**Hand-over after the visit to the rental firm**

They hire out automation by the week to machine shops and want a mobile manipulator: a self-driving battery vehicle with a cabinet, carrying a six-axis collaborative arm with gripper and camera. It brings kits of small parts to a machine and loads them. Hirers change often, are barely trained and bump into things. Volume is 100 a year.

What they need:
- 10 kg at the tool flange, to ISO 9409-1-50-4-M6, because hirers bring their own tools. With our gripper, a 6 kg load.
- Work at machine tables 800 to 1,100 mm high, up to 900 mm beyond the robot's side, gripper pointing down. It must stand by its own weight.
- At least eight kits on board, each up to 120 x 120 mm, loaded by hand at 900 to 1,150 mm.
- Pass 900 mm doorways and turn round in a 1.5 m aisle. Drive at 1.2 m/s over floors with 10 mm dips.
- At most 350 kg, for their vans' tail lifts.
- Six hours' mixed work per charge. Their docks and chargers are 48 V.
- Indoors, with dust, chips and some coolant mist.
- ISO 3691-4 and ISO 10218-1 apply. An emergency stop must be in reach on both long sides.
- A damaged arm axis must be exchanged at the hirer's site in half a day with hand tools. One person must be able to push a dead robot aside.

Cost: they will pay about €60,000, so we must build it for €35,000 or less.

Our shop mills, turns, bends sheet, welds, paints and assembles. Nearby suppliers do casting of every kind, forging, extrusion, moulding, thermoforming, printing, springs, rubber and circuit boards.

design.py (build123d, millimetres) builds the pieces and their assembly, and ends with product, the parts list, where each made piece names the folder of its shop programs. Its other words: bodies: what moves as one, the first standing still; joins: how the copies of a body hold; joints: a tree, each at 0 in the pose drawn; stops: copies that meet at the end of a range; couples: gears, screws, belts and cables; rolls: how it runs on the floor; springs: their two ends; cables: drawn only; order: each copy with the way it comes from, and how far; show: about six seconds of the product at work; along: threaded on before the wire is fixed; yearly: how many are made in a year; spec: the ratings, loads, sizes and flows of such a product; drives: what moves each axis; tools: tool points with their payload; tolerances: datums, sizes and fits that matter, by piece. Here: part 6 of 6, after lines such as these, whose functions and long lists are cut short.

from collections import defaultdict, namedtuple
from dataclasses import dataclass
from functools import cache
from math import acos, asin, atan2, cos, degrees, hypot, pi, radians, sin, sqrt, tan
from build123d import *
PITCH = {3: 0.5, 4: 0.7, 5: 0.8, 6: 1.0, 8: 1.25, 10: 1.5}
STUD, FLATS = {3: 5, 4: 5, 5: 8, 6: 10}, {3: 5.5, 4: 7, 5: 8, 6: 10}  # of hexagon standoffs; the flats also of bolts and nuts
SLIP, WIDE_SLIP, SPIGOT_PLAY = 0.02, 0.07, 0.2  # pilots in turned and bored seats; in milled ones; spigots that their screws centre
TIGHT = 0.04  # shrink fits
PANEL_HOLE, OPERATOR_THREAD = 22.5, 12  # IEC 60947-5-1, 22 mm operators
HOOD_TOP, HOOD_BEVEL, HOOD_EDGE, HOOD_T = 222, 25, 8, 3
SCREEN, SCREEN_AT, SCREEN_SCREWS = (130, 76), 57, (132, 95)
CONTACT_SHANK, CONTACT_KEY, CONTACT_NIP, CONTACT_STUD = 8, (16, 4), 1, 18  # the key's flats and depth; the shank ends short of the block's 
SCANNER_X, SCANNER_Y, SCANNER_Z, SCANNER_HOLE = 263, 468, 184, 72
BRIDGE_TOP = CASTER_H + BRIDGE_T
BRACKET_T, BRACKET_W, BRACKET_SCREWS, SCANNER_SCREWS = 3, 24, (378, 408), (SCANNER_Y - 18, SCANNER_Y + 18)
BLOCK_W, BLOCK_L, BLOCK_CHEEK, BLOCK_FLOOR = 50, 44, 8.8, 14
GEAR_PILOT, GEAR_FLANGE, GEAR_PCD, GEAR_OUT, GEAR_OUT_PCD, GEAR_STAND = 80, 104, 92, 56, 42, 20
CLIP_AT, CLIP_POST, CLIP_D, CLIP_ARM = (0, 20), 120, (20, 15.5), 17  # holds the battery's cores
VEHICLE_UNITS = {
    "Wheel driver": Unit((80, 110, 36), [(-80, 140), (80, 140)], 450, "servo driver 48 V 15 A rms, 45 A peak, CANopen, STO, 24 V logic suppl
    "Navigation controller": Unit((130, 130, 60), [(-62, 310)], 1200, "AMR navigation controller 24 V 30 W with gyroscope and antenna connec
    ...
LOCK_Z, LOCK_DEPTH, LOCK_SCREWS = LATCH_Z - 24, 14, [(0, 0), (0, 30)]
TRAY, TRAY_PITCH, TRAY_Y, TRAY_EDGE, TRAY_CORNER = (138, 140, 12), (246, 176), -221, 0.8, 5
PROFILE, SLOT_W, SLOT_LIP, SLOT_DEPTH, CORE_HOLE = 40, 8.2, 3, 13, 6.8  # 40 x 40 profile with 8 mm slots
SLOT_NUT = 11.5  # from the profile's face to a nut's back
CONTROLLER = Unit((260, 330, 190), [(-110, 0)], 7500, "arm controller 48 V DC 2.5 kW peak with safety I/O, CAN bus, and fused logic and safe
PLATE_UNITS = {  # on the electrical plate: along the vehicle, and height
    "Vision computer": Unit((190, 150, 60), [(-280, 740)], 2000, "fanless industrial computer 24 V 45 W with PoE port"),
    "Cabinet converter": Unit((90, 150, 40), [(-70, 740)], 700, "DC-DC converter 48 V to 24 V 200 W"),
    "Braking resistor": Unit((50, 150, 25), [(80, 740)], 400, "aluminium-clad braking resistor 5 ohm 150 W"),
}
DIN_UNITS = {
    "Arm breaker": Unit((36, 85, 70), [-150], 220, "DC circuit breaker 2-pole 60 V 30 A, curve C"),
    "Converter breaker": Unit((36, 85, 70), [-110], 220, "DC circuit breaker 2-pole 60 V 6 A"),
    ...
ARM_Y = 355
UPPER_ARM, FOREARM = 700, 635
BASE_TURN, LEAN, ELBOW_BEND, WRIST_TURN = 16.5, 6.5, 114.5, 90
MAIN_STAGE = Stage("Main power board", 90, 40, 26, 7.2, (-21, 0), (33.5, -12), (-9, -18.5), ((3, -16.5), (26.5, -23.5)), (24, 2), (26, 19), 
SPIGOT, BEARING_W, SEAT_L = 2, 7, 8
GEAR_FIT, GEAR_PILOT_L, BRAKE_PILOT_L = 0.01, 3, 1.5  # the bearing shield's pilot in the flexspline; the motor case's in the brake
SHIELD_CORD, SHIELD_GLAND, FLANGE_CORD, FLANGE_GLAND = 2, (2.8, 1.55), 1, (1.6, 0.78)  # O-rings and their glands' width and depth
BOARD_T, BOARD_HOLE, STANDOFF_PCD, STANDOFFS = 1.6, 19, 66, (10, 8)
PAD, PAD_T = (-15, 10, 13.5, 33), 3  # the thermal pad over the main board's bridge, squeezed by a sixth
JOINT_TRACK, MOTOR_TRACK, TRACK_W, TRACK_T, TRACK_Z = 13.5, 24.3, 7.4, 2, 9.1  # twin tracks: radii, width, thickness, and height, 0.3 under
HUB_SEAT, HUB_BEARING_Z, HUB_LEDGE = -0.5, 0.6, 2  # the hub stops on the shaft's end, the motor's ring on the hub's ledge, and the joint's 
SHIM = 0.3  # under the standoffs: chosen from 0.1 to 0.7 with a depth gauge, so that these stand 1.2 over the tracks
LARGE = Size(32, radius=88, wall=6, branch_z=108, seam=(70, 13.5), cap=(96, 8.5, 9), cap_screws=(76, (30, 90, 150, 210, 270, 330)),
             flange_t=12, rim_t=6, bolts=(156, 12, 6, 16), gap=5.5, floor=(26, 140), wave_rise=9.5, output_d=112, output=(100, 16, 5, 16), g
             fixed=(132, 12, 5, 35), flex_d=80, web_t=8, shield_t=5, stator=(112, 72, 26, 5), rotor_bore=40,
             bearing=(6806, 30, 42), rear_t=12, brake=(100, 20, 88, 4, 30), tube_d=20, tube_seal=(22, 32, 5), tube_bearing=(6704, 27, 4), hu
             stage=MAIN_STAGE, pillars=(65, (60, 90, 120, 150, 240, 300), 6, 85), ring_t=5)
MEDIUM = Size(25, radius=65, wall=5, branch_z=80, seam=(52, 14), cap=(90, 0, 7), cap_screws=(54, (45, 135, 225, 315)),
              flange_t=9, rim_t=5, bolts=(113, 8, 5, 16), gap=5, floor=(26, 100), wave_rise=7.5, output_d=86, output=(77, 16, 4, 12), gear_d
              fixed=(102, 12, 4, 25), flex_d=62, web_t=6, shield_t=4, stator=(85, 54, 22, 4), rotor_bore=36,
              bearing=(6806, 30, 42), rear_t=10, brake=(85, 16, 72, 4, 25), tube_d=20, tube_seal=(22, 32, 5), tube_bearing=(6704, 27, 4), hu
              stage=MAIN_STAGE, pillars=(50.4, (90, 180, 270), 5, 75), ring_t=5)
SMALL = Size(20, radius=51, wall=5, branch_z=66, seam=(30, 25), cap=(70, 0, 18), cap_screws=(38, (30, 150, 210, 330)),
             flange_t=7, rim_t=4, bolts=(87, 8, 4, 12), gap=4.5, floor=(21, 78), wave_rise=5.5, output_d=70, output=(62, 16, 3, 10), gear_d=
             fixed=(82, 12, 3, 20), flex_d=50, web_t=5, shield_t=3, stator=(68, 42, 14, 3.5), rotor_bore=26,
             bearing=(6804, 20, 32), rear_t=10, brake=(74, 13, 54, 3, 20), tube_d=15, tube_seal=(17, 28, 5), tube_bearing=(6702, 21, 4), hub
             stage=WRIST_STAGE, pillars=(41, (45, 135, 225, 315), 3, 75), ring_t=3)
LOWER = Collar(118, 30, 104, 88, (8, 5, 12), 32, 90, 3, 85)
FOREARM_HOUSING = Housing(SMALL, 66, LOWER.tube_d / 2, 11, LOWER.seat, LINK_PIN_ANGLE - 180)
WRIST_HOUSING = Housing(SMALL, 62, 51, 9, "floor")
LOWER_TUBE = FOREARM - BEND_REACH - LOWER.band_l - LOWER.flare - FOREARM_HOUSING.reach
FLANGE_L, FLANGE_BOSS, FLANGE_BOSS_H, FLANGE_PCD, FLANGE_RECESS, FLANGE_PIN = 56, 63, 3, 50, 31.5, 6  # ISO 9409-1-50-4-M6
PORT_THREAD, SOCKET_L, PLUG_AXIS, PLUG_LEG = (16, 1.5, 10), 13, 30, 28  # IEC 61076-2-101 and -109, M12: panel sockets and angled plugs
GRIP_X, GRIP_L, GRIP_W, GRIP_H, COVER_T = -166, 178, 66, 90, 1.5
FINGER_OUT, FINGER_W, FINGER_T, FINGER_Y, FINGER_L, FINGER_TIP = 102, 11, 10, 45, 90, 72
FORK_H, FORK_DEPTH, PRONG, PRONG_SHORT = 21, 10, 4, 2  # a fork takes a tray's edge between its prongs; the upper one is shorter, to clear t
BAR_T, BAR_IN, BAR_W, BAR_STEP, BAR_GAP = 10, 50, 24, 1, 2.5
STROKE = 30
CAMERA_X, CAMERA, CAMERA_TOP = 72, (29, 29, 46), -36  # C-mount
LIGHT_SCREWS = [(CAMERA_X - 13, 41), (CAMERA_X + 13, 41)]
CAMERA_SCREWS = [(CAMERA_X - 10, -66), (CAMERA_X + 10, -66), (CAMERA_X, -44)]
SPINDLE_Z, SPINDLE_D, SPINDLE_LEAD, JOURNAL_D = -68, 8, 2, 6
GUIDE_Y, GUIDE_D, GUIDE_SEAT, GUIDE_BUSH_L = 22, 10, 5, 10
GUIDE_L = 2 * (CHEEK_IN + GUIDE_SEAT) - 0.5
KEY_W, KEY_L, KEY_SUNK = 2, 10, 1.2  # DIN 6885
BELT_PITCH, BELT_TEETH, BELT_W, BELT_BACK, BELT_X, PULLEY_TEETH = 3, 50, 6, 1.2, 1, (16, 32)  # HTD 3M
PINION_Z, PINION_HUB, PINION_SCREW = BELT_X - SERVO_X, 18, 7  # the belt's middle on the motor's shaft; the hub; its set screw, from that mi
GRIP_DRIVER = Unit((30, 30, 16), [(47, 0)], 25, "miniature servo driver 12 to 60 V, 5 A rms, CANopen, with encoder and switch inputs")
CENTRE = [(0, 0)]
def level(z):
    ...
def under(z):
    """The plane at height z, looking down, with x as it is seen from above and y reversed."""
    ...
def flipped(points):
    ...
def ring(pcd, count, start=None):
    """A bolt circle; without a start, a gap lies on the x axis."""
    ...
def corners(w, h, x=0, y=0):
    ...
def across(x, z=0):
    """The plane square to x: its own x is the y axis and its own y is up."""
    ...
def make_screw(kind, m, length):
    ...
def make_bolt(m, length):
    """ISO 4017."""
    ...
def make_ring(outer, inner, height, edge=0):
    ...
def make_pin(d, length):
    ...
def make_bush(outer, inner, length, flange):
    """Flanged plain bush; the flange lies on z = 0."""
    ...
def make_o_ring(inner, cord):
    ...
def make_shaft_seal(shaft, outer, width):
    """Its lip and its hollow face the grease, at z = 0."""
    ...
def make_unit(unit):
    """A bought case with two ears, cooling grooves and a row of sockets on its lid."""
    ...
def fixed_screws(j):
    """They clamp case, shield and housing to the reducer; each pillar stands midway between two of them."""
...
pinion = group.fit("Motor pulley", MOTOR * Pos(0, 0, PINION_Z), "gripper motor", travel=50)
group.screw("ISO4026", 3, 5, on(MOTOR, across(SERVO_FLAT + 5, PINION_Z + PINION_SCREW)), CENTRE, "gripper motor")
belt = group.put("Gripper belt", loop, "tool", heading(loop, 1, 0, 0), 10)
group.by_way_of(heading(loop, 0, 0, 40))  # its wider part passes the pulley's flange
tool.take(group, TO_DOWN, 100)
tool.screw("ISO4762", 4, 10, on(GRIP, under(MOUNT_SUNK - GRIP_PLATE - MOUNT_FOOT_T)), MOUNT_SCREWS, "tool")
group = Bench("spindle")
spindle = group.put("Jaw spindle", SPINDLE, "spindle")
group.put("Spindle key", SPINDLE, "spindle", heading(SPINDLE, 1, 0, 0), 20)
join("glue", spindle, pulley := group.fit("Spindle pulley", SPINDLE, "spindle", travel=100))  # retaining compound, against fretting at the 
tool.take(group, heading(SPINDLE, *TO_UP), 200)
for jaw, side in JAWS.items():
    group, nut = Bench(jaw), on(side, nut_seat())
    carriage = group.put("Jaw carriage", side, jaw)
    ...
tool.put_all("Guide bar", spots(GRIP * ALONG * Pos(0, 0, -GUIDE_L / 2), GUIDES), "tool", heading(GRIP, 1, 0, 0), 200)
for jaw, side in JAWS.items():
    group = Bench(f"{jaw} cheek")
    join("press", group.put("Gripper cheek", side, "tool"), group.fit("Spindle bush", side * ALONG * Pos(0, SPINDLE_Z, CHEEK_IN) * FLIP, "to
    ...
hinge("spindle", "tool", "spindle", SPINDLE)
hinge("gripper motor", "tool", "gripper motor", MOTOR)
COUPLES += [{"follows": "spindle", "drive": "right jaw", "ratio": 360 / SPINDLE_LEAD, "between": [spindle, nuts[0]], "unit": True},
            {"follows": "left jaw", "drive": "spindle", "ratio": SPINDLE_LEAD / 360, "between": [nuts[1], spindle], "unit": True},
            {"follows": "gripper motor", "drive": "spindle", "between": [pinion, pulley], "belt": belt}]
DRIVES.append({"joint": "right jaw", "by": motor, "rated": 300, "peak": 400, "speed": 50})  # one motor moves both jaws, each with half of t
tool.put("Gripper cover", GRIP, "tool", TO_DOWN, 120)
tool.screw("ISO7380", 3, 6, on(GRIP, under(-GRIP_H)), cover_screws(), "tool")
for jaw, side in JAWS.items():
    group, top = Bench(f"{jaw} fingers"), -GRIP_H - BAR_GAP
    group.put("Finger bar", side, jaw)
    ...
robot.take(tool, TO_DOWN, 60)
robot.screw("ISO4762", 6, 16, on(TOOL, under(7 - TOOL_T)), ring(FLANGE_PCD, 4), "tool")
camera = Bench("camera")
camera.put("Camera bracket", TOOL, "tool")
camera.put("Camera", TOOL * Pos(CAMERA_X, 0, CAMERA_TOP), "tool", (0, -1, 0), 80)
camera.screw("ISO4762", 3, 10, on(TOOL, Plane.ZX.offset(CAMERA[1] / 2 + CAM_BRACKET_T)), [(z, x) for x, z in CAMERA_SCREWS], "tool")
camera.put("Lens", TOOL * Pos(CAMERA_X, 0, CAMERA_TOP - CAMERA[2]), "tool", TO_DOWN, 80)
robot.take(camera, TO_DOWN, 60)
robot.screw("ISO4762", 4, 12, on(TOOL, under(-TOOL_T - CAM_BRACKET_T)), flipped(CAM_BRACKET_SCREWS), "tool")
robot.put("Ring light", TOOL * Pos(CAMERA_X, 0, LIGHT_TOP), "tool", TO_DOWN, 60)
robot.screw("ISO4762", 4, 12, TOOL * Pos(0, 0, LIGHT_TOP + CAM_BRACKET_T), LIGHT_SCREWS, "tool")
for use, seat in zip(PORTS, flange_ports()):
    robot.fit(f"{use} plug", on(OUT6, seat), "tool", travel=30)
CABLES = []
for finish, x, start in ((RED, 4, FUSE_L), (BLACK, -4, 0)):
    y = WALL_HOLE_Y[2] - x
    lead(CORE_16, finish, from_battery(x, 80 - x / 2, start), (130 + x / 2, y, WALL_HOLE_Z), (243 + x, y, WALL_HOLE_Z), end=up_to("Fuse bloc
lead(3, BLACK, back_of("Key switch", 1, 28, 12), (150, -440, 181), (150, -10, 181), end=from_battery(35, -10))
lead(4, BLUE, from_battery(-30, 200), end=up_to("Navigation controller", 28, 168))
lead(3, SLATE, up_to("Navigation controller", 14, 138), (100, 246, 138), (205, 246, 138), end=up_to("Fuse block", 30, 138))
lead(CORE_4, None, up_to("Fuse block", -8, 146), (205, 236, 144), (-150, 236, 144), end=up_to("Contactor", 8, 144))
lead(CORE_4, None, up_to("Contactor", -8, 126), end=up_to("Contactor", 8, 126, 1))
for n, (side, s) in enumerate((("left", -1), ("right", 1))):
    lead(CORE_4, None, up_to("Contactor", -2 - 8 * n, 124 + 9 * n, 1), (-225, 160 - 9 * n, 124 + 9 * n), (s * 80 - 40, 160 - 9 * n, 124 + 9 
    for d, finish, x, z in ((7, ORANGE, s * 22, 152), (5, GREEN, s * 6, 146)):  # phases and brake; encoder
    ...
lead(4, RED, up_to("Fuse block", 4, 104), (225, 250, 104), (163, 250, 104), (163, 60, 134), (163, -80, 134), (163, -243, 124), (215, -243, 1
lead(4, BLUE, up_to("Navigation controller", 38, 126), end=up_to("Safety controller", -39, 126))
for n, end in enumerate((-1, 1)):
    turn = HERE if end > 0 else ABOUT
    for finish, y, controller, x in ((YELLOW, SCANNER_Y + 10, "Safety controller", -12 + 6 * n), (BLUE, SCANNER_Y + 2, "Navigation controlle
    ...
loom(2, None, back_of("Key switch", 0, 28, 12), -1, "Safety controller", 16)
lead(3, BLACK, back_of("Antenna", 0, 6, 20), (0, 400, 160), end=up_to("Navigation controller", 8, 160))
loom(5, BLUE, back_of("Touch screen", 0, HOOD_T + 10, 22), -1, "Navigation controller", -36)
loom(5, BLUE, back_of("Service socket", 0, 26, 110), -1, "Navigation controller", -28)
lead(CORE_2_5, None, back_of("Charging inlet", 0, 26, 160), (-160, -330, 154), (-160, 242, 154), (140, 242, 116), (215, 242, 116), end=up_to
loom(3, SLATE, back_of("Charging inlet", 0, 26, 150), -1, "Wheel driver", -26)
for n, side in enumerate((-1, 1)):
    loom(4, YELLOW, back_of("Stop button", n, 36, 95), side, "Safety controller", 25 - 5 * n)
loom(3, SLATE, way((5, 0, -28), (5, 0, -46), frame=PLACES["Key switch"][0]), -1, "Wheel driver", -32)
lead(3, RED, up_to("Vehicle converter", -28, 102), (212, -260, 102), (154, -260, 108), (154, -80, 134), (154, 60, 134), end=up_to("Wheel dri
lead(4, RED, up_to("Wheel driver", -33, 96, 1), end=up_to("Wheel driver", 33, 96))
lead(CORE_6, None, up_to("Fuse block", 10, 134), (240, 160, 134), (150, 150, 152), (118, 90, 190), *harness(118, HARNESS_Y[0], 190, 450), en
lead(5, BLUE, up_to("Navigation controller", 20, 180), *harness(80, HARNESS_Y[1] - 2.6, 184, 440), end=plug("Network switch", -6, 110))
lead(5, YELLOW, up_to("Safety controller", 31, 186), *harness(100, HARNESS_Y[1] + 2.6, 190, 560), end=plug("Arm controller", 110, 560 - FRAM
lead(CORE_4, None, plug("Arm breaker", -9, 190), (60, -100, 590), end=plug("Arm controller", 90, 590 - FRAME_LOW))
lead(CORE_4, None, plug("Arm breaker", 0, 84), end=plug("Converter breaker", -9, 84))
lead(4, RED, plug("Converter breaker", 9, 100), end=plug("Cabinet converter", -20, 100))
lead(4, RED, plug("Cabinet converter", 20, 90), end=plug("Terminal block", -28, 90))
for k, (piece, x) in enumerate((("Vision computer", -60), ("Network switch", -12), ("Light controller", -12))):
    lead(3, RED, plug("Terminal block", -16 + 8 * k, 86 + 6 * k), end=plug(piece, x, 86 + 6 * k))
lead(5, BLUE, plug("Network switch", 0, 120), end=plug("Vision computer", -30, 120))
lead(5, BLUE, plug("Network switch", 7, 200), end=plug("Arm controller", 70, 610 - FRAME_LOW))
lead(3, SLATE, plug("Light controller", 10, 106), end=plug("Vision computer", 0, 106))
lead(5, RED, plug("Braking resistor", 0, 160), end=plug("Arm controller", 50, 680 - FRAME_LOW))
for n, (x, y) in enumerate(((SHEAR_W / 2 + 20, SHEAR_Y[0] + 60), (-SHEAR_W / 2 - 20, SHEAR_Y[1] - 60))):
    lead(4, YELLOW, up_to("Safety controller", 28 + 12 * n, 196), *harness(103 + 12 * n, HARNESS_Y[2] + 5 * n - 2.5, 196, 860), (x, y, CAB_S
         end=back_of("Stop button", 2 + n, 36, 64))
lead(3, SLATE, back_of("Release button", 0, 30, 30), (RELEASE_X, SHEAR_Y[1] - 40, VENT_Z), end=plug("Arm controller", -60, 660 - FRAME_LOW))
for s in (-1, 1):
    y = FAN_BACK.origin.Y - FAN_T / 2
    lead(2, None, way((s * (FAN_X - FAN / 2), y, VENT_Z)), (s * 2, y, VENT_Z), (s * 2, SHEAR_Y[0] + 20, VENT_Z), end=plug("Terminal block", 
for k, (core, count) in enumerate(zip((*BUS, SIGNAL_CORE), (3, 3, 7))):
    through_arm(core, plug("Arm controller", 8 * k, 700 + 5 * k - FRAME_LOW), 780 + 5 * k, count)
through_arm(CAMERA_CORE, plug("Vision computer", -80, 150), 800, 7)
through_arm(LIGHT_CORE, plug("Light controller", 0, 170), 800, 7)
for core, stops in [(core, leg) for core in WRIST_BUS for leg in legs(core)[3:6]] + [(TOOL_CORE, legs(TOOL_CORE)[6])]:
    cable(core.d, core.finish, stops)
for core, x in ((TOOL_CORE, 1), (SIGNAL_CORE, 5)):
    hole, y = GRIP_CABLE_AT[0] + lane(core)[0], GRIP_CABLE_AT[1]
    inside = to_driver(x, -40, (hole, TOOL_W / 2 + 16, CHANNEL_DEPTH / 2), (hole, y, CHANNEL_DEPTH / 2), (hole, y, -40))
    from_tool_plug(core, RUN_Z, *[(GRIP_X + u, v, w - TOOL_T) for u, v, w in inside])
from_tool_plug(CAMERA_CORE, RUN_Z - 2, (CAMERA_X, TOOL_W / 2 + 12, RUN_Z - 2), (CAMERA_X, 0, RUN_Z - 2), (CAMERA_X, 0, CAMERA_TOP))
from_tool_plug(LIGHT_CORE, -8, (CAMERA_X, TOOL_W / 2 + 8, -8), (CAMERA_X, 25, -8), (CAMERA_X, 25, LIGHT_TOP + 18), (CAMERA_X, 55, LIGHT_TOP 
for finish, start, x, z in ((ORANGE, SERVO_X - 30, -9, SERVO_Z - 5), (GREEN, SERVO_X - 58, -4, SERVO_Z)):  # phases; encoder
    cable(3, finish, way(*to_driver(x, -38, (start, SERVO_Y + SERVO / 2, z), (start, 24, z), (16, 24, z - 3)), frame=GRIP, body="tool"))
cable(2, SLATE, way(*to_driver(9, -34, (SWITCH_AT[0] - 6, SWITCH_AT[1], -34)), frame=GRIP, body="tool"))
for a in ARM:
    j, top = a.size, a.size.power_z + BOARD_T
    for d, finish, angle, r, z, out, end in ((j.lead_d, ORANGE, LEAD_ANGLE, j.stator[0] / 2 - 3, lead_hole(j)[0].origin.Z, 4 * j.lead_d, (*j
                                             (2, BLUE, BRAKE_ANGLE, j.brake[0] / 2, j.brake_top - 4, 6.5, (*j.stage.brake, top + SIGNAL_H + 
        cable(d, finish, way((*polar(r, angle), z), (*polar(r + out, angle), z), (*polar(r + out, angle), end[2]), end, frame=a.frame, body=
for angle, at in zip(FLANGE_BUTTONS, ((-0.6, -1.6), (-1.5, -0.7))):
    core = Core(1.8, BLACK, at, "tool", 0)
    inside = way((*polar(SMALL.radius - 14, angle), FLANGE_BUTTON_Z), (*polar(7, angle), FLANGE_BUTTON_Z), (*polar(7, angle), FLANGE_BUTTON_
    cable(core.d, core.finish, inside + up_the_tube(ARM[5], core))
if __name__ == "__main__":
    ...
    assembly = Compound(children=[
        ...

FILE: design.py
        *copies("Bearing shield 25", make_bearing_shield(MEDIUM)),  # Bearing shield 25
        *copies("Shield O-ring 25", make_o_ring(MEDIUM.gear_pilot, SHIELD_CORD)),  # Shield O-ring 25
        *copies("Wave generator 25", make_wave_generator(MEDIUM)),  # Wave generator 25
        *copies("Motor case 25", make_motor_case(MEDIUM)),  # Motor case 25
        *copies("Motor stator 25", make_stator(MEDIUM)),  # Motor stator 25
        *copies("Brake 25", make_brake(MEDIUM)),  # Brake 25
        *copies("Brake disc 25", make_brake_disc(MEDIUM)),  # Brake disc 25
        *copies("Cap ring 25", make_cap_ring(MEDIUM)),  # Cap ring 25
        *copies("Cap gasket 25", make_cap_gasket(MEDIUM)),  # Cap gasket 25
        *copies("Joint cap 25", make_cap(MEDIUM)),  # Joint cap 25
        *copies("Forearm collar", make_collar(LOWER)),  # Forearm collar
        *copies("Forearm band", make_band(LOWER)),  # Forearm band
        *copies("Forearm tube", make_tube(LOWER, LOWER_TUBE)),  # Forearm tube
        *copies("Forearm housing", make_housing(FOREARM_HOUSING)),  # Forearm housing
        *copies("Seam ring 20", make_seam_ring(SMALL)),  # Seam ring 20
        *copies("Wrist housing", make_housing(WRIST_HOUSING)),  # Wrist housing
        *copies("Circular spline 20", make_circular_spline(SMALL)),  # Circular spline 20
        *copies("Flexspline 20", make_flexspline(SMALL)),  # Flexspline 20
        *copies("Output flange 20", make_output_flange(SMALL)),  # Output flange 20
        *copies("Output O-ring 20", make_o_ring(SMALL.flange_seal, FLANGE_CORD)),  # Output O-ring 20
        *copies("Cable tube 20", make_cable_tube(SMALL)),  # Cable tube 20
        *copies("Rotor shaft 20", make_rotor_shaft(SMALL)),  # Rotor shaft 20
        *copies("Motor rotor 20", make_rotor(SMALL)),  # Motor rotor 20
        *copies("Encoder hub 19", make_encoder_hub(SMALL)),  # Encoder hub 19
        *copies("Bearing 6702 inner ring", make_tube_bearing_inner(SMALL)),  # Bearing 6702 inner ring
        *copies("Bearing 6702 outer ring", make_tube_bearing_outer(SMALL)),  # Bearing 6702 outer ring
        *copies("Bearing 6804 inner ring", make_bearing_inner(SMALL)),  # Bearing 6804 inner ring
        *copies("Bearing 6804 outer ring", make_bearing_outer(SMALL)),  # Bearing 6804 outer ring
        *copies("Bearing shield 20", make_bearing_shield(SMALL)),  # Bearing shield 20
        *copies("Bearing retainer 32", make_bearing_retainer(SMALL)),  # Bearing retainer 32
        *copies("Shaft seal 25", make_shaft_seal(*SMALL.hub_seal)),  # Shaft seal 25
        *copies("Shaft seal 17", make_shaft_seal(*SMALL.tube_seal)),  # Shaft seal 17
        *copies("Shield O-ring 20", make_o_ring(SMALL.gear_pilot, SHIELD_CORD)),  # Shield O-ring 20
        *copies("Wave generator 20", make_wave_generator(SMALL)),  # Wave generator 20
        *copies("Motor case 20", make_motor_case(SMALL)),  # Motor case 20
        *copies("Wave spring 32", make_wave_spring(SMALL)),  # Wave spring 32
        *copies("Motor stator 20", make_stator(SMALL)),  # Motor stator 20
        *copies("Brake 20", make_brake(SMALL)),  # Brake 20
        *copies("Brake disc 20", make_brake_disc(SMALL)),  # Brake disc 20
        *copies("Joint encoder ring 15", make_joint_encoder(SMALL)),  # Joint encoder ring 15
        *copies("Cap ring 20", make_cap_ring(SMALL)),  # Cap ring 20
        *copies("Cap gasket 20", make_cap_gasket(SMALL)),  # Cap gasket 20
        *copies("Joint cap 20", make_cap(SMALL)),  # Joint cap 20
        *copies("Tool flange", make_tool_flange()),  # Tool flange
        *copies("Flange button", make_flange_button()),  # Flange button
        *copies("Tool socket", make_tool_socket()),  # Tool socket
        *copies("Tool plug", make_tool_plug()),  # Tool plug
        *copies("Camera socket", make_tool_socket()),  # Camera socket
        *copies("Camera plug", make_tool_plug()),  # Camera plug
        *copies("Gripper base", make_gripper_base()),  # Gripper base
        *copies("Gripper driver", make_unit(GRIP_DRIVER)),  # Gripper driver
        *copies("Motor mount", make_motor_mount()),  # Motor mount
        *copies("Gripper motor", make_gripper_motor()),  # Gripper motor
        *copies("Gripper motor shaft", make_motor_shaft()),  # Gripper motor shaft
        *copies("Motor pulley", make_motor_pulley()),  # Motor pulley
        *copies("Gripper belt", make_belt()),  # Gripper belt
        *copies("Spindle pulley", make_spindle_pulley()),  # Spindle pulley
        *copies("Jaw shutter", make_shutter()),  # Jaw shutter
        *copies("Jaw switch", make_jaw_switch()),  # Jaw switch
        *copies("Jaw spindle", make_spindle()),  # Jaw spindle
        *copies("Spindle key", make_spindle_key()),  # Spindle key
        *copies("Jaw carriage", make_carriage()),  # Jaw carriage
        *copies("Guide bush", make_ring(GUIDE_D + 2 + TIGHT, GUIDE_D + 0.05, GUIDE_BUSH_L)),  # Guide bush
        *copies("Spindle nut", make_spindle_nut()),  # Spindle nut
        *copies("Guide bar", make_pin(GUIDE_D - 0.01, GUIDE_L)),  # Guide bar
        *copies("Gripper cheek", make_gripper_cheek()),  # Gripper cheek
        *copies("Spindle bush", make_bush(JOURNAL_D + 2 + TIGHT, JOURNAL_D, 6, 12)),  # Spindle bush
        *copies("Camera bracket", make_camera_bracket()),  # Camera bracket
        *copies("Camera", make_camera()),  # Camera
        *copies("Lens", make_lens()),  # Lens
        *copies("Tool plate", make_tool_plate()),  # Tool plate
        *copies("Dowel 6x12", make_pin(FLANGE_PIN, 12)),  # Dowel 6x12
        *copies("Centring sleeve", make_centring_sleeve()),  # Centring sleeve
        *copies("Gripper cover", make_gripper_cover()),  # Gripper cover
        *copies("Finger bar", make_finger_bar()),  # Finger bar
        *copies("Finger", make_finger()),  # Finger
        *copies("Ring light", make_ring_light()),  # Ring light
        *copies("Button screw M3x6, locking patch", make_screw("ISO7380", 3, 6)),  # Button screw M3x6, locking patch
        *copies("Button screw M3x8, locking patch", make_screw("ISO7380", 3, 8)),  # Button screw M3x8, locking patch
        *copies("Button screw M4x6, locking patch", make_screw("ISO7380", 4, 6)),  # Button screw M4x6, locking patch
        *copies("Button screw M4x8, locking patch", make_screw("ISO7380", 4, 8)),  # Button screw M4x8, locking patch
        *copies("Button screw M5x10, locking patch", make_screw("ISO7380", 5, 10)),  # Button screw M5x10, locking patch
        *copies("Button screw M5x12, locking patch", make_screw("ISO7380", 5, 12)),  # Button screw M5x12, locking patch
        *copies("Button screw M5x16, locking patch", make_screw("ISO7380", 5, 16)),  # Button screw M5x16, locking patch
        *copies("Button screw M6x12, locking patch", make_screw("ISO7380", 6, 12)),  # Button screw M6x12, locking patch
        *copies("Cap screw M3x10", make_screw("ISO4762", 3, 10)),  # Cap screw M3x10
        *copies("Cap screw M3x20", make_screw("ISO4762", 3, 20)),  # Cap screw M3x20
        *copies("Cap screw M4x12", make_screw("ISO4762", 4, 12)),  # Cap screw M4x12
        *copies("Cap screw M4x25", make_screw("ISO4762", 4, 25)),  # Cap screw M4x25
        *copies("Cap screw M4x30", make_screw("ISO4762", 4, 30)),  # Cap screw M4x30
        *copies("Cap screw M4x55", make_screw("ISO4762", 4, 55)),  # Cap screw M4x55
        *copies("Cap screw M5x16", make_screw("ISO4762", 5, 16)),  # Cap screw M5x16
        *copies("Cap screw M5x35", make_screw("ISO4762", 5, 35)),  # Cap screw M5x35
        *copies("Cap screw M6x16", make_screw("ISO4762", 6, 16)),  # Cap screw M6x16
        *copies("Cap screw M6x20", make_screw("ISO4762", 6, 20)),  # Cap screw M6x20
        *copies("Cap screw M8x45", make_screw("ISO4762", 8, 45)),  # Cap screw M8x45
        *copies("Cap screw M8x50", make_screw("ISO4762", 8, 50)),  # Cap screw M8x50
        *copies("Cap screw M8x90", make_screw("ISO4762", 8, 90)),  # Cap screw M8x90

        *copies("Cap screw M10x140", make_screw("ISO4762", 10, 140)),  # Cap screw M10x140
        *copies("Cap screw M3x6, locking patch", make_screw("ISO4762", 3, 6)),  # Cap screw M3x6, locking patch
        *copies("Cap screw M3x8, locking patch", make_screw("ISO4762", 3, 8)),  # Cap screw M3x8, locking patch
        *copies("Cap screw M4x10, locking patch", make_screw("ISO4762", 4, 10)),  # Cap screw M4x10, locking patch
        *copies("Cap screw M4x8, locking patch", make_screw("ISO4762", 4, 8)),  # Cap screw M4x8, locking patch
        *copies("Cap screw M8x12, locking patch", make_screw("ISO4762", 8, 12)),  # Cap screw M8x12, locking patch
        *copies("Cap screw M8x16, locking patch", make_screw("ISO4762", 8, 16)),  # Cap screw M8x16, locking patch
        *copies("Set screw M3x5", make_screw("ISO4026", 3, 5)),  # Set screw M3x5
        *copies("Hexagon bolt M4x12", make_bolt(4, 12)),  # Hexagon bolt M4x12
        *copies("Hexagon bolt M5x16", make_bolt(5, 16)),  # Hexagon bolt M5x16
        *copies("Hexagon bolt M6x16", make_bolt(6, 16)),  # Hexagon bolt M6x16
        *copies("Countersunk screw M3x12", make_screw("ISO10642", 3, 12)),  # Countersunk screw M3x12
        *copies("Countersunk screw M3x16", make_screw("ISO10642", 3, 16)),  # Countersunk screw M3x16
        *copies("Countersunk screw M4x16", make_screw("ISO10642", 4, 16)),  # Countersunk screw M4x16
        *copies("Countersunk screw M5x12", make_screw("ISO10642", 5, 12)),  # Countersunk screw M5x12
        *copies("Countersunk screw M6x16", make_screw("ISO10642", 6, 16)),  # Countersunk screw M6x16
        *copies("Countersunk screw M6x20", make_screw("ISO10642", 6, 20)),  # Countersunk screw M6x20
        *copies("Countersunk screw M8x25", make_screw("ISO10642", 8, 25)),  # Countersunk screw M8x25
        *copies("Countersunk screw M3x8, locking patch", make_screw("ISO10642", 3, 8)),  # Countersunk screw M3x8, locking patch
        *copies("Countersunk screw M4x8, locking patch", make_screw("ISO10642", 4, 8)),  # Countersunk screw M4x8, locking patch
    ])


# ================================================================ product
WHITE, CREAM, GREY, DARK, SILVER = "#eeece4 paint", "#f0e6cc paint", "#a9a79f paint", "#2a2a2c paint", "#d9d6c8 paint"
AL, STEEL, SHEET, CAST = "aluminium 6061-T6", "mild steel S235", "steel DC01", "aluminium A356"  # the castings are A356-T6, heat treated before the first cut


def made(material, finish, *names):
    return {name: {"folder": name.lower().replace(" ", "_"), "material": material, "finish": finish} for name in names}


def bought(sold, finish, grams=None, threads=(), **more):
    return {"bought": sold, "finish": finish, **({"grams": grams} if grams else {}), **({"threads": list(threads)} if threads else {}), **more}


def thread(m, plane, points, depth, male=False, pitch=None):
    return [{"male": male, "d": m, "pitch": pitch or PITCH[m], "from": point(plane, *p, 0), "to": point(plane, *p, -depth)} for p in points]


def standoff(m, length, finish, **more):
    threads = thread(m, level(0), CENTRE, STUD[m], True) + thread(m, level(length), CENTRE, min(length - 2, 3 * m))
    return bought(f"hexagon standoff M{m} x {length}, male-female", finish, threads=threads, **more)


def shaft_seal(shaft, outer, width):
    return {f"Shaft seal {shaft}": bought(f"radial shaft seal {shaft} x {outer} x {width}, NBR", "black rubber", material="rubber NBR")}


def joint_pieces(j, gear_grams, motor, motor_grams, brake, brake_grams, seam):
    n = j.name
    gear = f"strain wave reducer size {n}, 100:1, hat type with crossed roller bearing and seals"
    motor, brake = f"frameless torque motor {j.stator[0]} mm, 48 V {motor}", f"spring-applied brake {brake} N m, 48 V"
    bearing = {"bought": "BEARING 6804"} if j is SMALL else bought("deep groove ball bearing 6806 2RS, 30 x 42 x 7", "steel", 13)
    thin = bought(f"thin-section ball bearing {j.tube_bearing[0]} ZZ, {j.tube_d} x {j.tube_bearing[1]} x {j.tube_bearing[2]}", "steel", 2 if j is SMALL else 3)
    return {
        **made("aluminium 7075-T6", "aluminium", f"Output flange {n}"), **made(AL, "aluminium", f"Bearing shield {n}", f"Motor case {n}"),
        **made("stainless steel 420", "steel", f"Cable tube {n}"), **made("free-cutting steel 11SMnPb30", "steel", f"Encoder hub {j.tail_d}"),
        f"Bearing {j.tube_bearing[0]} inner ring": thin, f"Bearing {j.tube_bearing[0]} outer ring": thin,
        **made("steel C45", "steel", f"Rotor shaft {n}"), **made("ABS", "#eeece4 plastic", f"Joint cap {n}"), **made(SHEET, "zinc steel", f"Bearing retainer {j.bearing[2]}"),
        **made(*(("aluminium 5052-H32", "aluminium") if j.stage is MAIN_STAGE else (SHEET, "zinc steel")), f"Cap ring {n}"),
        f"Standoff M{j.pillars[2]}x{j.pillars[3]}": standoff(*j.pillars[2:], "aluminium", material=AL),
        **shaft_seal(*j.hub_seal), **shaft_seal(*j.tube_seal),
        f"Output O-ring {n}": {"bought": f"ORING {j.flange_seal:g}x{FLANGE_CORD}"}, f"Shield O-ring {n}": {"bought": f"ORING {j.gear_pilot}x{SHIELD_CORD}"},
        **made("foam", "#f2efe2 plastic", f"Cap gasket {n}"), **made("silicone", seam, f"Seam ring {n}"),
        f"Circular spline {n}": bought(gear, "steel", round(0.45 * gear_grams), thread(j.output[2], under(j.flange_t), ring(*j.output[:2]), 2.6 * j.output[2])),
        f"Flexspline {n}": bought(gear, "steel", round(0.42 * gear_grams), thread(j.fixed[2], level(j.gear_top), fixed_screws(j), 3.2 * j.fixed[2])),
        f"Wave generator {n}": bought(gear, "steel", round(0.13 * gear_grams)),
        f"Motor stator {n}": bought(motor, "copper", round(0.7 * motor_grams)), f"Motor rotor {n}": bought(motor, "blackened steel", round(0.3 * motor_grams)),
        f"Brake {n}": bought(brake, "blackened steel", round(0.88 * brake_grams), thread(3, level(j.brake_top), ring(STANDOFF_PCD, 3), 6.5)),
        f"Brake disc {n}": bought(brake, "steel", round(0.12 * brake_grams)),
        f"Bearing {j.bearing[0]} inner ring": bearing, f"Bearing {j.bearing[0]} outer ring": bearing,
        f"Wave spring {j.bearing[2]}": bought(f"wave spring washer for a {j.bearing[2]} mm bearing", "steel", material="spring steel", flexible=True),
        "Motor encoder ring": bought("magnetic nonius encoder ring 56 x 41.2 mm, 64 pole pairs, absolute, 18 bit", "#303030 plastic", 14),
        "Shim": bought(f"shim ring DIN 988 3 x 6 x {SHIM}", "steel"),
        f"Joint encoder ring {j.tube_d}": bought(f"magnetic nonius encoder ring 34.4 x {j.tube_d} mm, 32 pole pairs, absolute, 17 bit", "#303030 plastic", 18),
    }


def housing_seats(j):
    """The reducer's seat and the web's face set the joint's axis."""
    face, seat = [0, -web_bore(j) - 1, j.gear_top], [0, j.gear_d / 2, j.gear_top - SEAT_L / 2]
    return {"general": "ISO 2768-mK", "datums": [face, seat], "features": [{"at": seat, "size": "H7", "ra": 1.6}, {"at": [*face[:2], j.web_top], "place": 0.05}]}


def shield_seats(j):
    """The pilot and the bearing's seat set the wave generator in the flexspline."""
    face, pilot, seat = [0, j.gear_d / 2 - 2, j.web_top], [0, (j.gear_pilot - GEAR_FIT) / 2, j.gear_top - 1], [0, j.bearing[2] / 2, j.front_bearing + 3]
    return {"general": "ISO 2768-mK", "datums": [face, pilot], "features": [{"at": pilot, "size": "h6", "ra": 0.8}, {"at": seat, "size": "H6", "position": 0.025, "ra": 0.8}]}


def shaft_seats(j):
    """The tail carries the encoder hub true to the bearings, and its end sets the hub's height."""
    seat, shoulder = [j.bearing[1] / 2 + 0.006, 0, j.front_bearing + 3], [j.bearing[1] / 2 + 1, 0, j.front_bearing + BEARING_W]
    tail, end = [0, (j.tail_d - SLIP) / 2, j.shaft_end - 4], [0, (j.tail_d + j.shaft_bore) / 4, j.shaft_end]
    return {"general": "ISO 2768-mK", "datums": [shoulder, seat], "features": [{"at": tail, "position": 0.02, "ra": 0.8}, {"at": end, "place": 0.05}]}


def case_seats(j):
    """Its back carries the brake, and with it the encoders' sensors."""
    face, bore = [j.gear_d / 2 - 2, 0, j.shield_top], [j.stator[0] / 2, 0, j.stack_z]
    return {"general": "ISO 2768-mK", "datums": [face, bore], "features": [{"at": [0, j.brake_pilot / 2 + 3, j.brake_z], "place": 0.05}]}


def hub_seats(j):
    """The ledge and the bearing's shoulder set the two tracks level with each other."""
    stop, bore = [j.tail_d / 2 - 0.5, 0, HUB_SEAT], [j.tail_d / 2, 0, HUB_SEAT - 3]
    ledge, shoulder = [MOTOR_TRACK - (TRACK_W - HUB_LEDGE) / 2, 0, TRACK_Z - TRACK_T], [j.tube_bearing[1] / 2 - 0.5, 0, HUB_BEARING_Z]
    return {"general": "ISO 2768-mK", "datums": [stop, bore], "features": [{"at": bore, "size": "H6"}, {"at": ledge, "place": 0.05}, {"at": shoulder, "place": 0.05}]}


def over_tray(lift):
    """The arm's joint values that hold the forks level with the middle tray, or this far above it."""
    axis, wrist = (J1.inverse() * frame for frame in (TOOL, J4))
    x, y = PICKED[0] - GRIP_X, PICKED[1] - ARM_Y
    out = sqrt(x * x + y * y - axis.position.X ** 2)
    turn = degrees(atan2(y, x) - atan2(out, axis.position.X)) % 360 - 180 - BASE_TURN
    u = out - axis.position.Y + wrist.position.Y
    v = TRAY_Z + TRAY[2] / 2 + lift - point(GRIP, 0, 0, FORK_Z)[2] + wrist.position.Z - LARGE.branch_z
    bend = degrees(acos((u * u + v * v - UPPER_ARM ** 2 - FOREARM ** 2) / (2 * UPPER_ARM * FOREARM)))
    back = degrees(atan2(v, u) + acos((u * u + v * v + UPPER_ARM ** 2 - FOREARM ** 2) / (2 * UPPER_ARM * hypot(u, v)))) - 90
    angles = (turn, back - LEAN, ELBOW_BEND - bend, DROOP - (bend - back - 90), 0, -turn)
    return {a.name: round(angle, 2) for a, angle in zip(ARM, angles)}


FORK_Z = FORK_H / 2 + BAR_STEP - GRIP_H - BAR_GAP - BAR_T - FINGER_L
GRIPPED = FINGER_TIP + FORK_DEPTH - TRAY[0] / 2 - 0.4
GEARMOTOR = "servo gearmotor 48 V 400 W, 24 N m at 150 rpm, with planetary gearbox 20:1, encoder and brake"
CASTER, LIDAR = "AGV swivel caster 75 mm, 20 mm trail, polyurethane, 150 kg", "360 degree laser scanner 24 V 7 W, with Ethernet and two field outputs"
HINGE, LOCK_SOLD = "concealed weld-on hinge 120 degrees", "flush swing-handle cam lock with quarter-turn detent"
PORT_SOLD = {"Tool": "A-coded, 8 poles, 60 V 2 A", "Camera": "X-coded, 8 poles, shielded, for Ethernet with power"}
OPERATOR = thread(22, level(0), CENTRE, OPERATOR_THREAD, True, 1)
GRIP_SERVO, LEAD_SCREW = "servo motor 40 mm, 48 V 100 W, 0.32 N m at 3000 rpm, with encoder", "lead screw Tr8x2, right and left hand, with bronze nuts"

product = {
    "name": "Mobile manipulator: six-axis collaborative robot arm with gripper on an autonomous mobile robot",
    "yearly": 100,
    "pieces": {
        **made("structural steel S355", DARK, "Base plate"), **made(STEEL, DARK, "Side wall", "Bulkhead", "Caster bridge", "Battery hook", "Ballast bar", "Ballast slab"),
        **made(AL, "aluminium", "Pivot block", "Rocker", "Riser", "Gripper base", "Gripper cheek", "Jaw carriage", "Motor mount"), **made("aluminium 5052-H32", "aluminium", "Jaw shutter"),
        **made("free-cutting steel 11SMnPb30", "zinc steel", "Spring post", "Spring cap"),
        **made("spring steel", "zinc steel", "Rocker spring"),
        **made(SHEET, GREY, "Front skirt", "Rear skirt"),
        **made(SHEET, CREAM, "Front skin", "Rear skin", "Door", "Hatch"),
        **made("galvanised steel DX51D", "zinc steel", "Cabinet floor", "Electrical plate", "Fan plate", "Shear panel", "Scanner bracket", "Well yoke"),
        **made("ABS", CREAM, "Front hood", "Rear hood"),
        **made("ABS", "#6b6b68 plastic", "Charging bay", "Stop cup", "Stop well", "Service pocket", "Filter frame"),
        **made("phenolic laminate", "black plastic", "Contact block"), **made("acetal (POM)", "black plastic", "Centring sleeve"),
        "Charging contact": {**made("copper", "nickel", "Charging contact")["Charging contact"], "threads": thread(6, level(0), CENTRE, CONTACT_STUD, True)},
        **made("aluminium 6063-T6", "aluminium", "Post", "Side rail A", "Side rail B"), **made(AL, "aluminium", "Cross rail"),
        **made(AL, DARK, "Deck"), **made(AL, "aluminium", "Fixture plate"),
        **made("acetal (POM)", "#e2e1d8 plastic", "Tray"),
        **made(CAST, "#b4b6b8 paint", "Arm foot"),
        **made(CAST, WHITE, "Base housing", "Shoulder housing", "Elbow housing", "Forearm elbow", "Forearm housing", "Wrist housing"),
        **made(AL, WHITE, "Upper arm collar", "Upper arm tube", "Forearm collar", "Forearm tube"),
        **made("acetal (POM)", "#bdb9ac plastic", "Upper arm band", "Forearm band"),
        **made(AL, "#dcdcea paint", "Tool flange"),
        **made(AL, SILVER, "Tool plate", "Finger bar", "Finger"),
        **made("aluminium 5052-H32", SILVER, "Camera bracket"), **made("ABS", SILVER, "Gripper cover"),
        **made("FR4", "green", "Control board", "Power board", "Main power board"),
        **joint_pieces(LARGE, 3100, "850 W 4.2 N m", 1450, 5, 700, "#efe9d6 plastic"),
        **joint_pieces(MEDIUM, 1550, "500 W 2 N m", 700, 2.4, 430, "#d2483c plastic"),
        **joint_pieces(SMALL, 820, "200 W 0.7 N m", 300, 0.9, 260, "#6d6a60 plastic"),
        **{name: bought(u.sold, "#3a3d42 paint", u.grams) for name, u in {**VEHICLE_UNITS, **PLATE_UNITS, "Arm controller": CONTROLLER, "Gripper driver": GRIP_DRIVER}.items()},
        **{name: bought(u.sold, "light grey plastic", u.grams) for name, u in DIN_UNITS.items()},
        **{f"Standoff M3x{length}": standoff(3, length, "brass") for length in STANDOFFS},
        **FASTENERS,
        "Hood post": standoff(4, HOOD_TOP - HOOD_T - BRIDGE_TOP, "zinc steel"), "Clip post": standoff(4, CLIP_POST, "zinc steel"),
        "Cable clip": bought("rubber-lined P-clip 16 mm", "zinc steel", 9), "Cable hanger": bought("cable guide ring 40 x 40, screw-on", "black plastic", 4, material="PA6"),
        "Wave washer M6": {"bought": "DIN137 M6"}, "Brass nut M6": {"bought": "ISO4032 M6", "finish": "brass", "material": "brass C360"}, "Lock nut M6": {"bought": "ISO7040 M6"},
        "Ring lug": bought("tinned ring lug M6, 6 mm2", "nickel", 3, material="copper"), "Dowel 8x28": {"bought": "ISO2338 8x28"},
        "Weld nut M10": bought("hexagon weld nut DIN 929 M10", "steel", 10, thread(10, level(8), CENTRE, 8), material=STEEL),
        "Clinch nut M4": {"bought": "CLINCH M4"}, "Lock nut M10": {"bought": "ISO7040 M10"}, "Washer M6": {"bought": "ISO7089 M6"}, "Washer M10": {"bought": "ISO7089 M10"},
        "Dowel 5x12": {"bought": "ISO2338 5x12"}, "Dowel 6x12": {"bought": "ISO2338 6x12"}, "Dowel 8x20": {"bought": "ISO2338 8x20"}, "Magnet": {"bought": "MAGNET 8x3"},
        "Slot nut M5": bought("T-slot nut with sprung ball, slot 8, M5", "zinc steel", 14, thread(5, level(-0.8), CENTRE, SLOT_NUT - 0.8)),
        "Slot nut M8": bought("T-slot nut with sprung ball, slot 8, M8", "zinc steel", 12, thread(8, level(-SLOT_LIP), CENTRE, SLOT_NUT - SLOT_LIP)),
        "Pivot screw": bought("shoulder screw ISO 7379 12 x 50, M10", "blackened steel", 70, thread(10, level(0.2 - BLOCK_W), CENTRE, 16, True)),
        "Pivot bush": bought("flanged sintered bronze bush 12 x 14 x 12", "bronze", 5),
        "Caster plate": bought(CASTER, "zinc steel", 330), "Caster fork": bought(CASTER, "zinc steel", 220), "Caster wheel": bought(CASTER, "#8a3a34 plastic", 250),
        "Wheel gearmotor": bought(GEARMOTOR, "#303236 paint", 4200),
        "Gearmotor output": bought(GEARMOTOR, "steel", 450, thread(6, level(GEAR_STAND), ring(GEAR_OUT_PCD, 6), 12)),
        "Drive wheel": bought("drive wheel 180 x 50, polyurethane tyre on an aluminium rim, 300 kg", "#d9782d plastic", 1900),
        "Battery": bought("LiFePO4 battery 48 V 50 Ah with BMS, protection and thermistor, 100 A, remote switch and CAN", "#27406b paint", 23000, thread(6, PLUS_TERMINAL, CENTRE, 13)),
        "Battery fuse": bought("battery terminal fuse 80 A 58 V in an insulated holder", "#c0281e plastic", 45),
        "Laser scanner": bought(LIDAR, "#55585c paint", 225, thread(4, under(0), [(0, y - SCANNER_Y) for y in SCANNER_SCREWS], 8)),
        "Scanner window": bought(LIDAR, "#3cc8c4 plastic", 40),
        "Safety edge": bought("pressure-sensitive safety edge 19 x 11, self-adhesive, 8.2 kOhm", "#b2b0a6 plastic", 260, material="rubber"),
        "Light strip A": bought("silicone LED strip 24 V 3 W, 19 x 3, self-adhesive", "#30f0f0 plastic", 25, material="silicone"),
        "Light strip B": bought("silicone LED strip 24 V 3 W, 19 x 3, self-adhesive", "#30f0f0 plastic", 25, material="silicone"),
        "Touch screen": bought("touch panel 5.7 inch 24 V 5 W, with gasket", "#a6fbf0 plastic", 280, thread(3, level(-HOOD_T), corners(*SCREEN_SCREWS), 7)),
        "Antenna": bought("Wi-Fi antenna 2.4 and 5 GHz, self-adhesive", "black plastic", 20),
        "Green button": bought("illuminated push button 22 mm, 24 V", "#18e018 plastic", 35, OPERATOR),
        "Release button": bought("flush push button 22 mm, 24 V, 2 NO contacts", "black plastic", 30, OPERATOR),
        "Key switch": bought("key switch 22 mm, 24 V", "#8c8a84 paint", 50, OPERATOR),
        "Service socket": bought("RJ45 panel socket 22 mm", "black plastic", 20, OPERATOR),
        "Charging inlet": bought("panel inlet 22 mm, 4 poles, 60 V 16 A, touch-proof", "black plastic", 25, OPERATOR),
        "Stop button": bought("emergency stop button 22 mm, 2 NC contacts", "#c8323a plastic", 55, OPERATOR),
        "Ring nut": bought("ring nut M22 x 1", "black plastic", 2, thread(22, level(5), CENTRE, 5, pitch=1)),
        "Wall grommet": bought("rubber grommet 22 x 5", "black rubber", material="rubber"), "Sheet grommet": bought("rubber grommet 22 x 2", "black rubber", material="rubber"),
        "Edge grommet": bought("open rubber grommet 70 x 5", "black rubber", material="rubber"),
        "Cable grommet": bought("split rubber grommet 19 x 1.6", "black rubber", material="rubber"),
        "Thermal pad": bought(f"soft thermal pad {PAD_T} mm, 6 W/mK, self-adhesive", "#8fb4d8 plastic", 6, material="silicone"),
        "Door seal": bought("EPDM foam strip 6 x 6, self-adhesive", "black rubber", material="foam"),
        "Port plug": bought("rubber blanking plug 46 mm", "black rubber", 8, material="rubber"),
        "Top hat rail": bought("DIN rail EN 60715 35 x 7.5", "zinc steel", 140),
        "Fan": bought("fan 120 x 38, 24 V 5 W", "black plastic", 230), "Fan guard": bought("wire finger guard 120 mm", "nickel", 40),
        "Filter mat": bought("washable filter mat G3, 8 mm", "#e8e8e8 plastic", 3, material="foam"),
        "Duct seal": bought("EPDM foam strip 10 x 10, self-adhesive", "black rubber", material="foam"),
        "Hinge door leaf": bought(HINGE, "steel", 20, material=STEEL), "Hinge post leaf": bought(HINGE, "steel", 55, material=STEEL),
        "Door lock": bought(LOCK_SOLD, "#4a4a48 paint", 110, thread(4, under(-LOCK_DEPTH), flipped(LOCK_SCREWS), 9)),
        "Lock barrel": bought(LOCK_SOLD, "#4a4a48 paint", 25, thread(4, under(TONGUE_Z - 3), CENTRE, 10)),
        "Lock cup": bought("clamping cup for a swing-handle lock", "zinc steel", 45), "Lock tongue": bought("ramped lock cam 34 mm, 8 mm square", "zinc steel", 25),
        "Flange button": bought("flush push button 16 mm, 24 V", "#dcdcea paint", 8),
        **{f"{use} socket": bought(f"M12 panel socket, {sold}", "nickel", 18, thread(PORT_THREAD[0], level(0), CENTRE, PORT_THREAD[2], True, PORT_THREAD[1])
                                   + thread(12, level(SOCKET_L), CENTRE, 9, pitch=1)) for use, sold in PORT_SOLD.items()},
        **{f"{use} plug": bought(f"angled M12 plug, {sold}", "black plastic", 20, thread(12, level(SOCKET_L), CENTRE, 8, True, 1)) for use, sold in PORT_SOLD.items()},
        "Gripper motor": bought(GRIP_SERVO, "#303236 paint", 340), "Gripper motor shaft": bought(GRIP_SERVO, "steel", 60),
        "Motor pulley": bought(f"timing pulley HTD 3M, {PULLEY_TEETH[0]} teeth, flanged, bore 8", "aluminium", 6, thread(3, across(PINION_HUB / 2, PINION_SCREW), CENTRE, 5)),
        "Spindle pulley": bought(f"timing pulley HTD 3M, {PULLEY_TEETH[1]} teeth, bore 8 with keyway", "aluminium", 16),
        "Gripper belt": bought(f"timing belt HTD {BELT_PITCH * BELT_TEETH}-3M-{BELT_W}", "black rubber", 2, material="rubber CR"),
        "Jaw switch": bought("inductive proximity switch 24 V, 4 mm, home switch", "#e0a020 plastic", 10, thread(3, level(0), CENTRE, 6)),
        "Jaw spindle": bought(LEAD_SCREW, "steel", 60), "Spindle nut": bought(LEAD_SCREW, "bronze", 12), "Spindle key": bought(f"parallel key DIN 6885 A {KEY_W} x {KEY_W} x {KEY_L}", "steel"),

        "Guide bar": bought(f"hardened ground shaft {GUIDE_D} h6 x {GUIDE_L}", "steel", 102), "Guide bush": bought(f"PTFE-lined plain bush {GUIDE_D} x {GUIDE_D + 2} x {GUIDE_BUSH_L}", "bronze", 3),
        "Spindle bush": bought("flanged sintered bronze bush 6 x 8 x 6", "bronze", 2),
        "Camera": bought("machine vision camera 29 mm, 5 MP, PoE 3 W, C-mount", SILVER, 85, thread(25.4, under(-CAMERA[2]), CENTRE, 5, pitch=25.4 / 32)
                         + thread(3, Plane.ZX.offset(CAMERA[1] / 2), [(z - CAMERA_TOP, x - CAMERA_X) for x, z in CAMERA_SCREWS], 6)),
        "Lens": bought("C-mount lens 12 mm", SILVER, 70, thread(25.4, level(4), CENTRE, 4, True, 25.4 / 32)),
        "Ring light": bought("LED ring light 120 mm, 24 V 10 W", SILVER, 290, thread(4, level(0), [(x - CAMERA_X, y) for x, y in LIGHT_SCREWS], 9)),
    },
    "bodies": BODIES,
    "joins": JOINS,
    "joints": JOINTS,
    "stops": STOPS,
    "couples": COUPLES,
    "springs": SPRINGS,
    "drives": DRIVES,
    "tools": [{"on": "Gripper base-1", "at": point(GRIP, 0, 0, FORK_Z), "payload_kg": 6}],  # 10 kg at the flange, less the tool
    "rolls": {"along": [0, -1, 0], "wheels": [["left wheel", "Drive wheel-1"], ["right wheel", "Drive wheel-2"], *[[f"caster wheel {n}", f"Caster wheel-{n}"] for n in range(1, 5)]]},
    # 48 V battery: 80 A fuse on its plus terminal -> 2 x 16 mm2 -> fuse block. The right key switch wakes the battery; its CAN goes to the navigation controller,
    #   which sends the robot to its dock between jobs, and shuts it down at 5 % of the charge.
    # 48 V charging, 40 A fuse: contacts -> 6 mm2 each -> the fuse block's relay, which the navigation controller closes only when docked. The diode across the relay
    #   keeps the contacts dead, yet lets the dock wake a flat battery and feed the vehicle converter.
    # 48 V by hand, 15 A fuse: charging inlet behind the hatch -> 2 x 2.5 mm2 -> fuse block, with no relay; a charger there wakes the battery and feeds the converter.
    # 48 V wheels, 30 A fuse: fuse block -> 4 mm2 -> two contactors in series -> wheel drivers -> gearmotors (phases and brake in orange, encoder in green).
    # 24 V vehicle, 8 A, behind the 10 A fuse: vehicle converter -> navigation controller (scanners by Ethernet with power, screen, antenna, service socket,
    #   light strips, CAN to the wheel drivers), safety controller (the scanners' field outputs, safety edges, buttons, left key switch, and all four stop buttons
    #   in one two-channel circuit; its outputs: contactor coils, the wheel drivers' STO, the arm controller's stop input), and the wheel drivers' logic and brakes.
    #   The yellow cable to the arm controller also brings back its contactors' state, and whether the arm is stowed for driving.
    #   The left key switch also goes straight to the wheel drivers' release inputs, and so frees the wheels for pushing with the contactors open.
    #   With a dead battery, 24 V from a hand-held pack on the inlet's other two poles feeds the drivers' logic and brakes, so that this key still works.
    # 48 V arm, 40 A fuse: fuse block -> 6 mm2 -> arm breaker, 30 A -> arm controller (its own contactors, braking resistor, release button).
    #   The bus runs on 4 mm2 red and black and XT60 plugs, 30 A lasting and 60 A at peak, through the main power boards of J1 to J3.
    #   All six motors at their ratings would take 58 A; the controller limits the bus to 52 A, which the breaker passes for longer than any move lasts.
    #   A 15 A fuse on J3's board feeds the wrist's power boards, 12.5 A in all, on 2.5 mm2 and XT30 plugs; a 2 A fuse on J6's board feeds the tool socket.
    #   The green cable, 4 x 0.34 mm2 on JST PA plugs, brings CAN and two 48 V lines, fused ahead of the contactors: at 2 A for the boards' logic, at 3 A for the brakes.
    #   Each power board drives its joint's motor (orange: three cores of 2.5, 1 or 0.5 mm2, on MR60 or MR30 plugs) and brake (blue);
    #   the control board under it reads both encoder rings, and J6's the flange buttons.
    #   The tool plug (two poles each for plus and minus, CAN, light) feeds the gripper's driver, which ends the CAN line, serves the servo's phases and encoder
    #   and the home switch, and draws 2 A at most.
    # 24 V cabinet, 8 A: converter breaker, 6 A -> cabinet converter -> terminal block -> vision computer, network switch, light controller, fans.
    #   Ethernet with power for the camera (grey: loose twisted pairs in a braid) and the ring light's lead (yellow) run from joint to joint,
    #   with a coupler on each power board whose 8 mm plugs pass the cable tubes, and on through the camera's and the tool's sockets.
    # Any stop button makes wheels and arm brake under power; then the brakes' lines are cut, so that they close by their springs, and all contactors open.
    #   While the release button is held, the brakes' line is live without the bus: the boards pulse the brakes, and the arm can be pushed aside.
    "cables": CABLES,
    "order": robot.steps,
    "show": [
        {"move": {"roll": 500, "J5": 25, "J6": -70, "right jaw": STROKE}, "seconds": 1.3},
        {"move": {**over_tray(LIFT), "right jaw": 0}, "seconds": 1.2},
        {"move": over_tray(0), "seconds": 0.5},
        {"move": {"right jaw": GRIPPED}, "seconds": 0.3},
        *[{"move": {**over_tray(k * LIFT / 2), "tray": k * LIFT / 2}, "seconds": 0.3, "steady": True} for k in (1, 2, 1, 0)],
        {"move": {"right jaw": 0}, "seconds": 0.2},
        {"move": over_tray(LIFT), "seconds": 0.4},
        {"move": {"J1": -90, "J2": -25, "J3": 15, "J4": 10, "J5": 0, "J6": 110}, "seconds": 1.4},
    ],
    "tolerances": {**{name: housing_seats(a.size) for name, a in zip(("Base housing", "Shoulder housing", "Elbow housing", "Forearm housing", "Wrist housing"), ARM)},
                   **{f"{name} {j.name}": seats(j) for name, seats in (("Bearing shield", shield_seats), ("Rotor shaft", shaft_seats), ("Motor case", case_seats)) for j in (LARGE, MEDIUM, SMALL)},
                   **{f"Encoder hub {j.tail_d}": hub_seats(j) for j in (LARGE, SMALL)}},
    "spec": {"grams": 310000, "volts": 48, "watts": 380, "run_hours": 6, "mates": [["Tool flange-1", f"PCD {FLANGE_PCD}"]]},
}
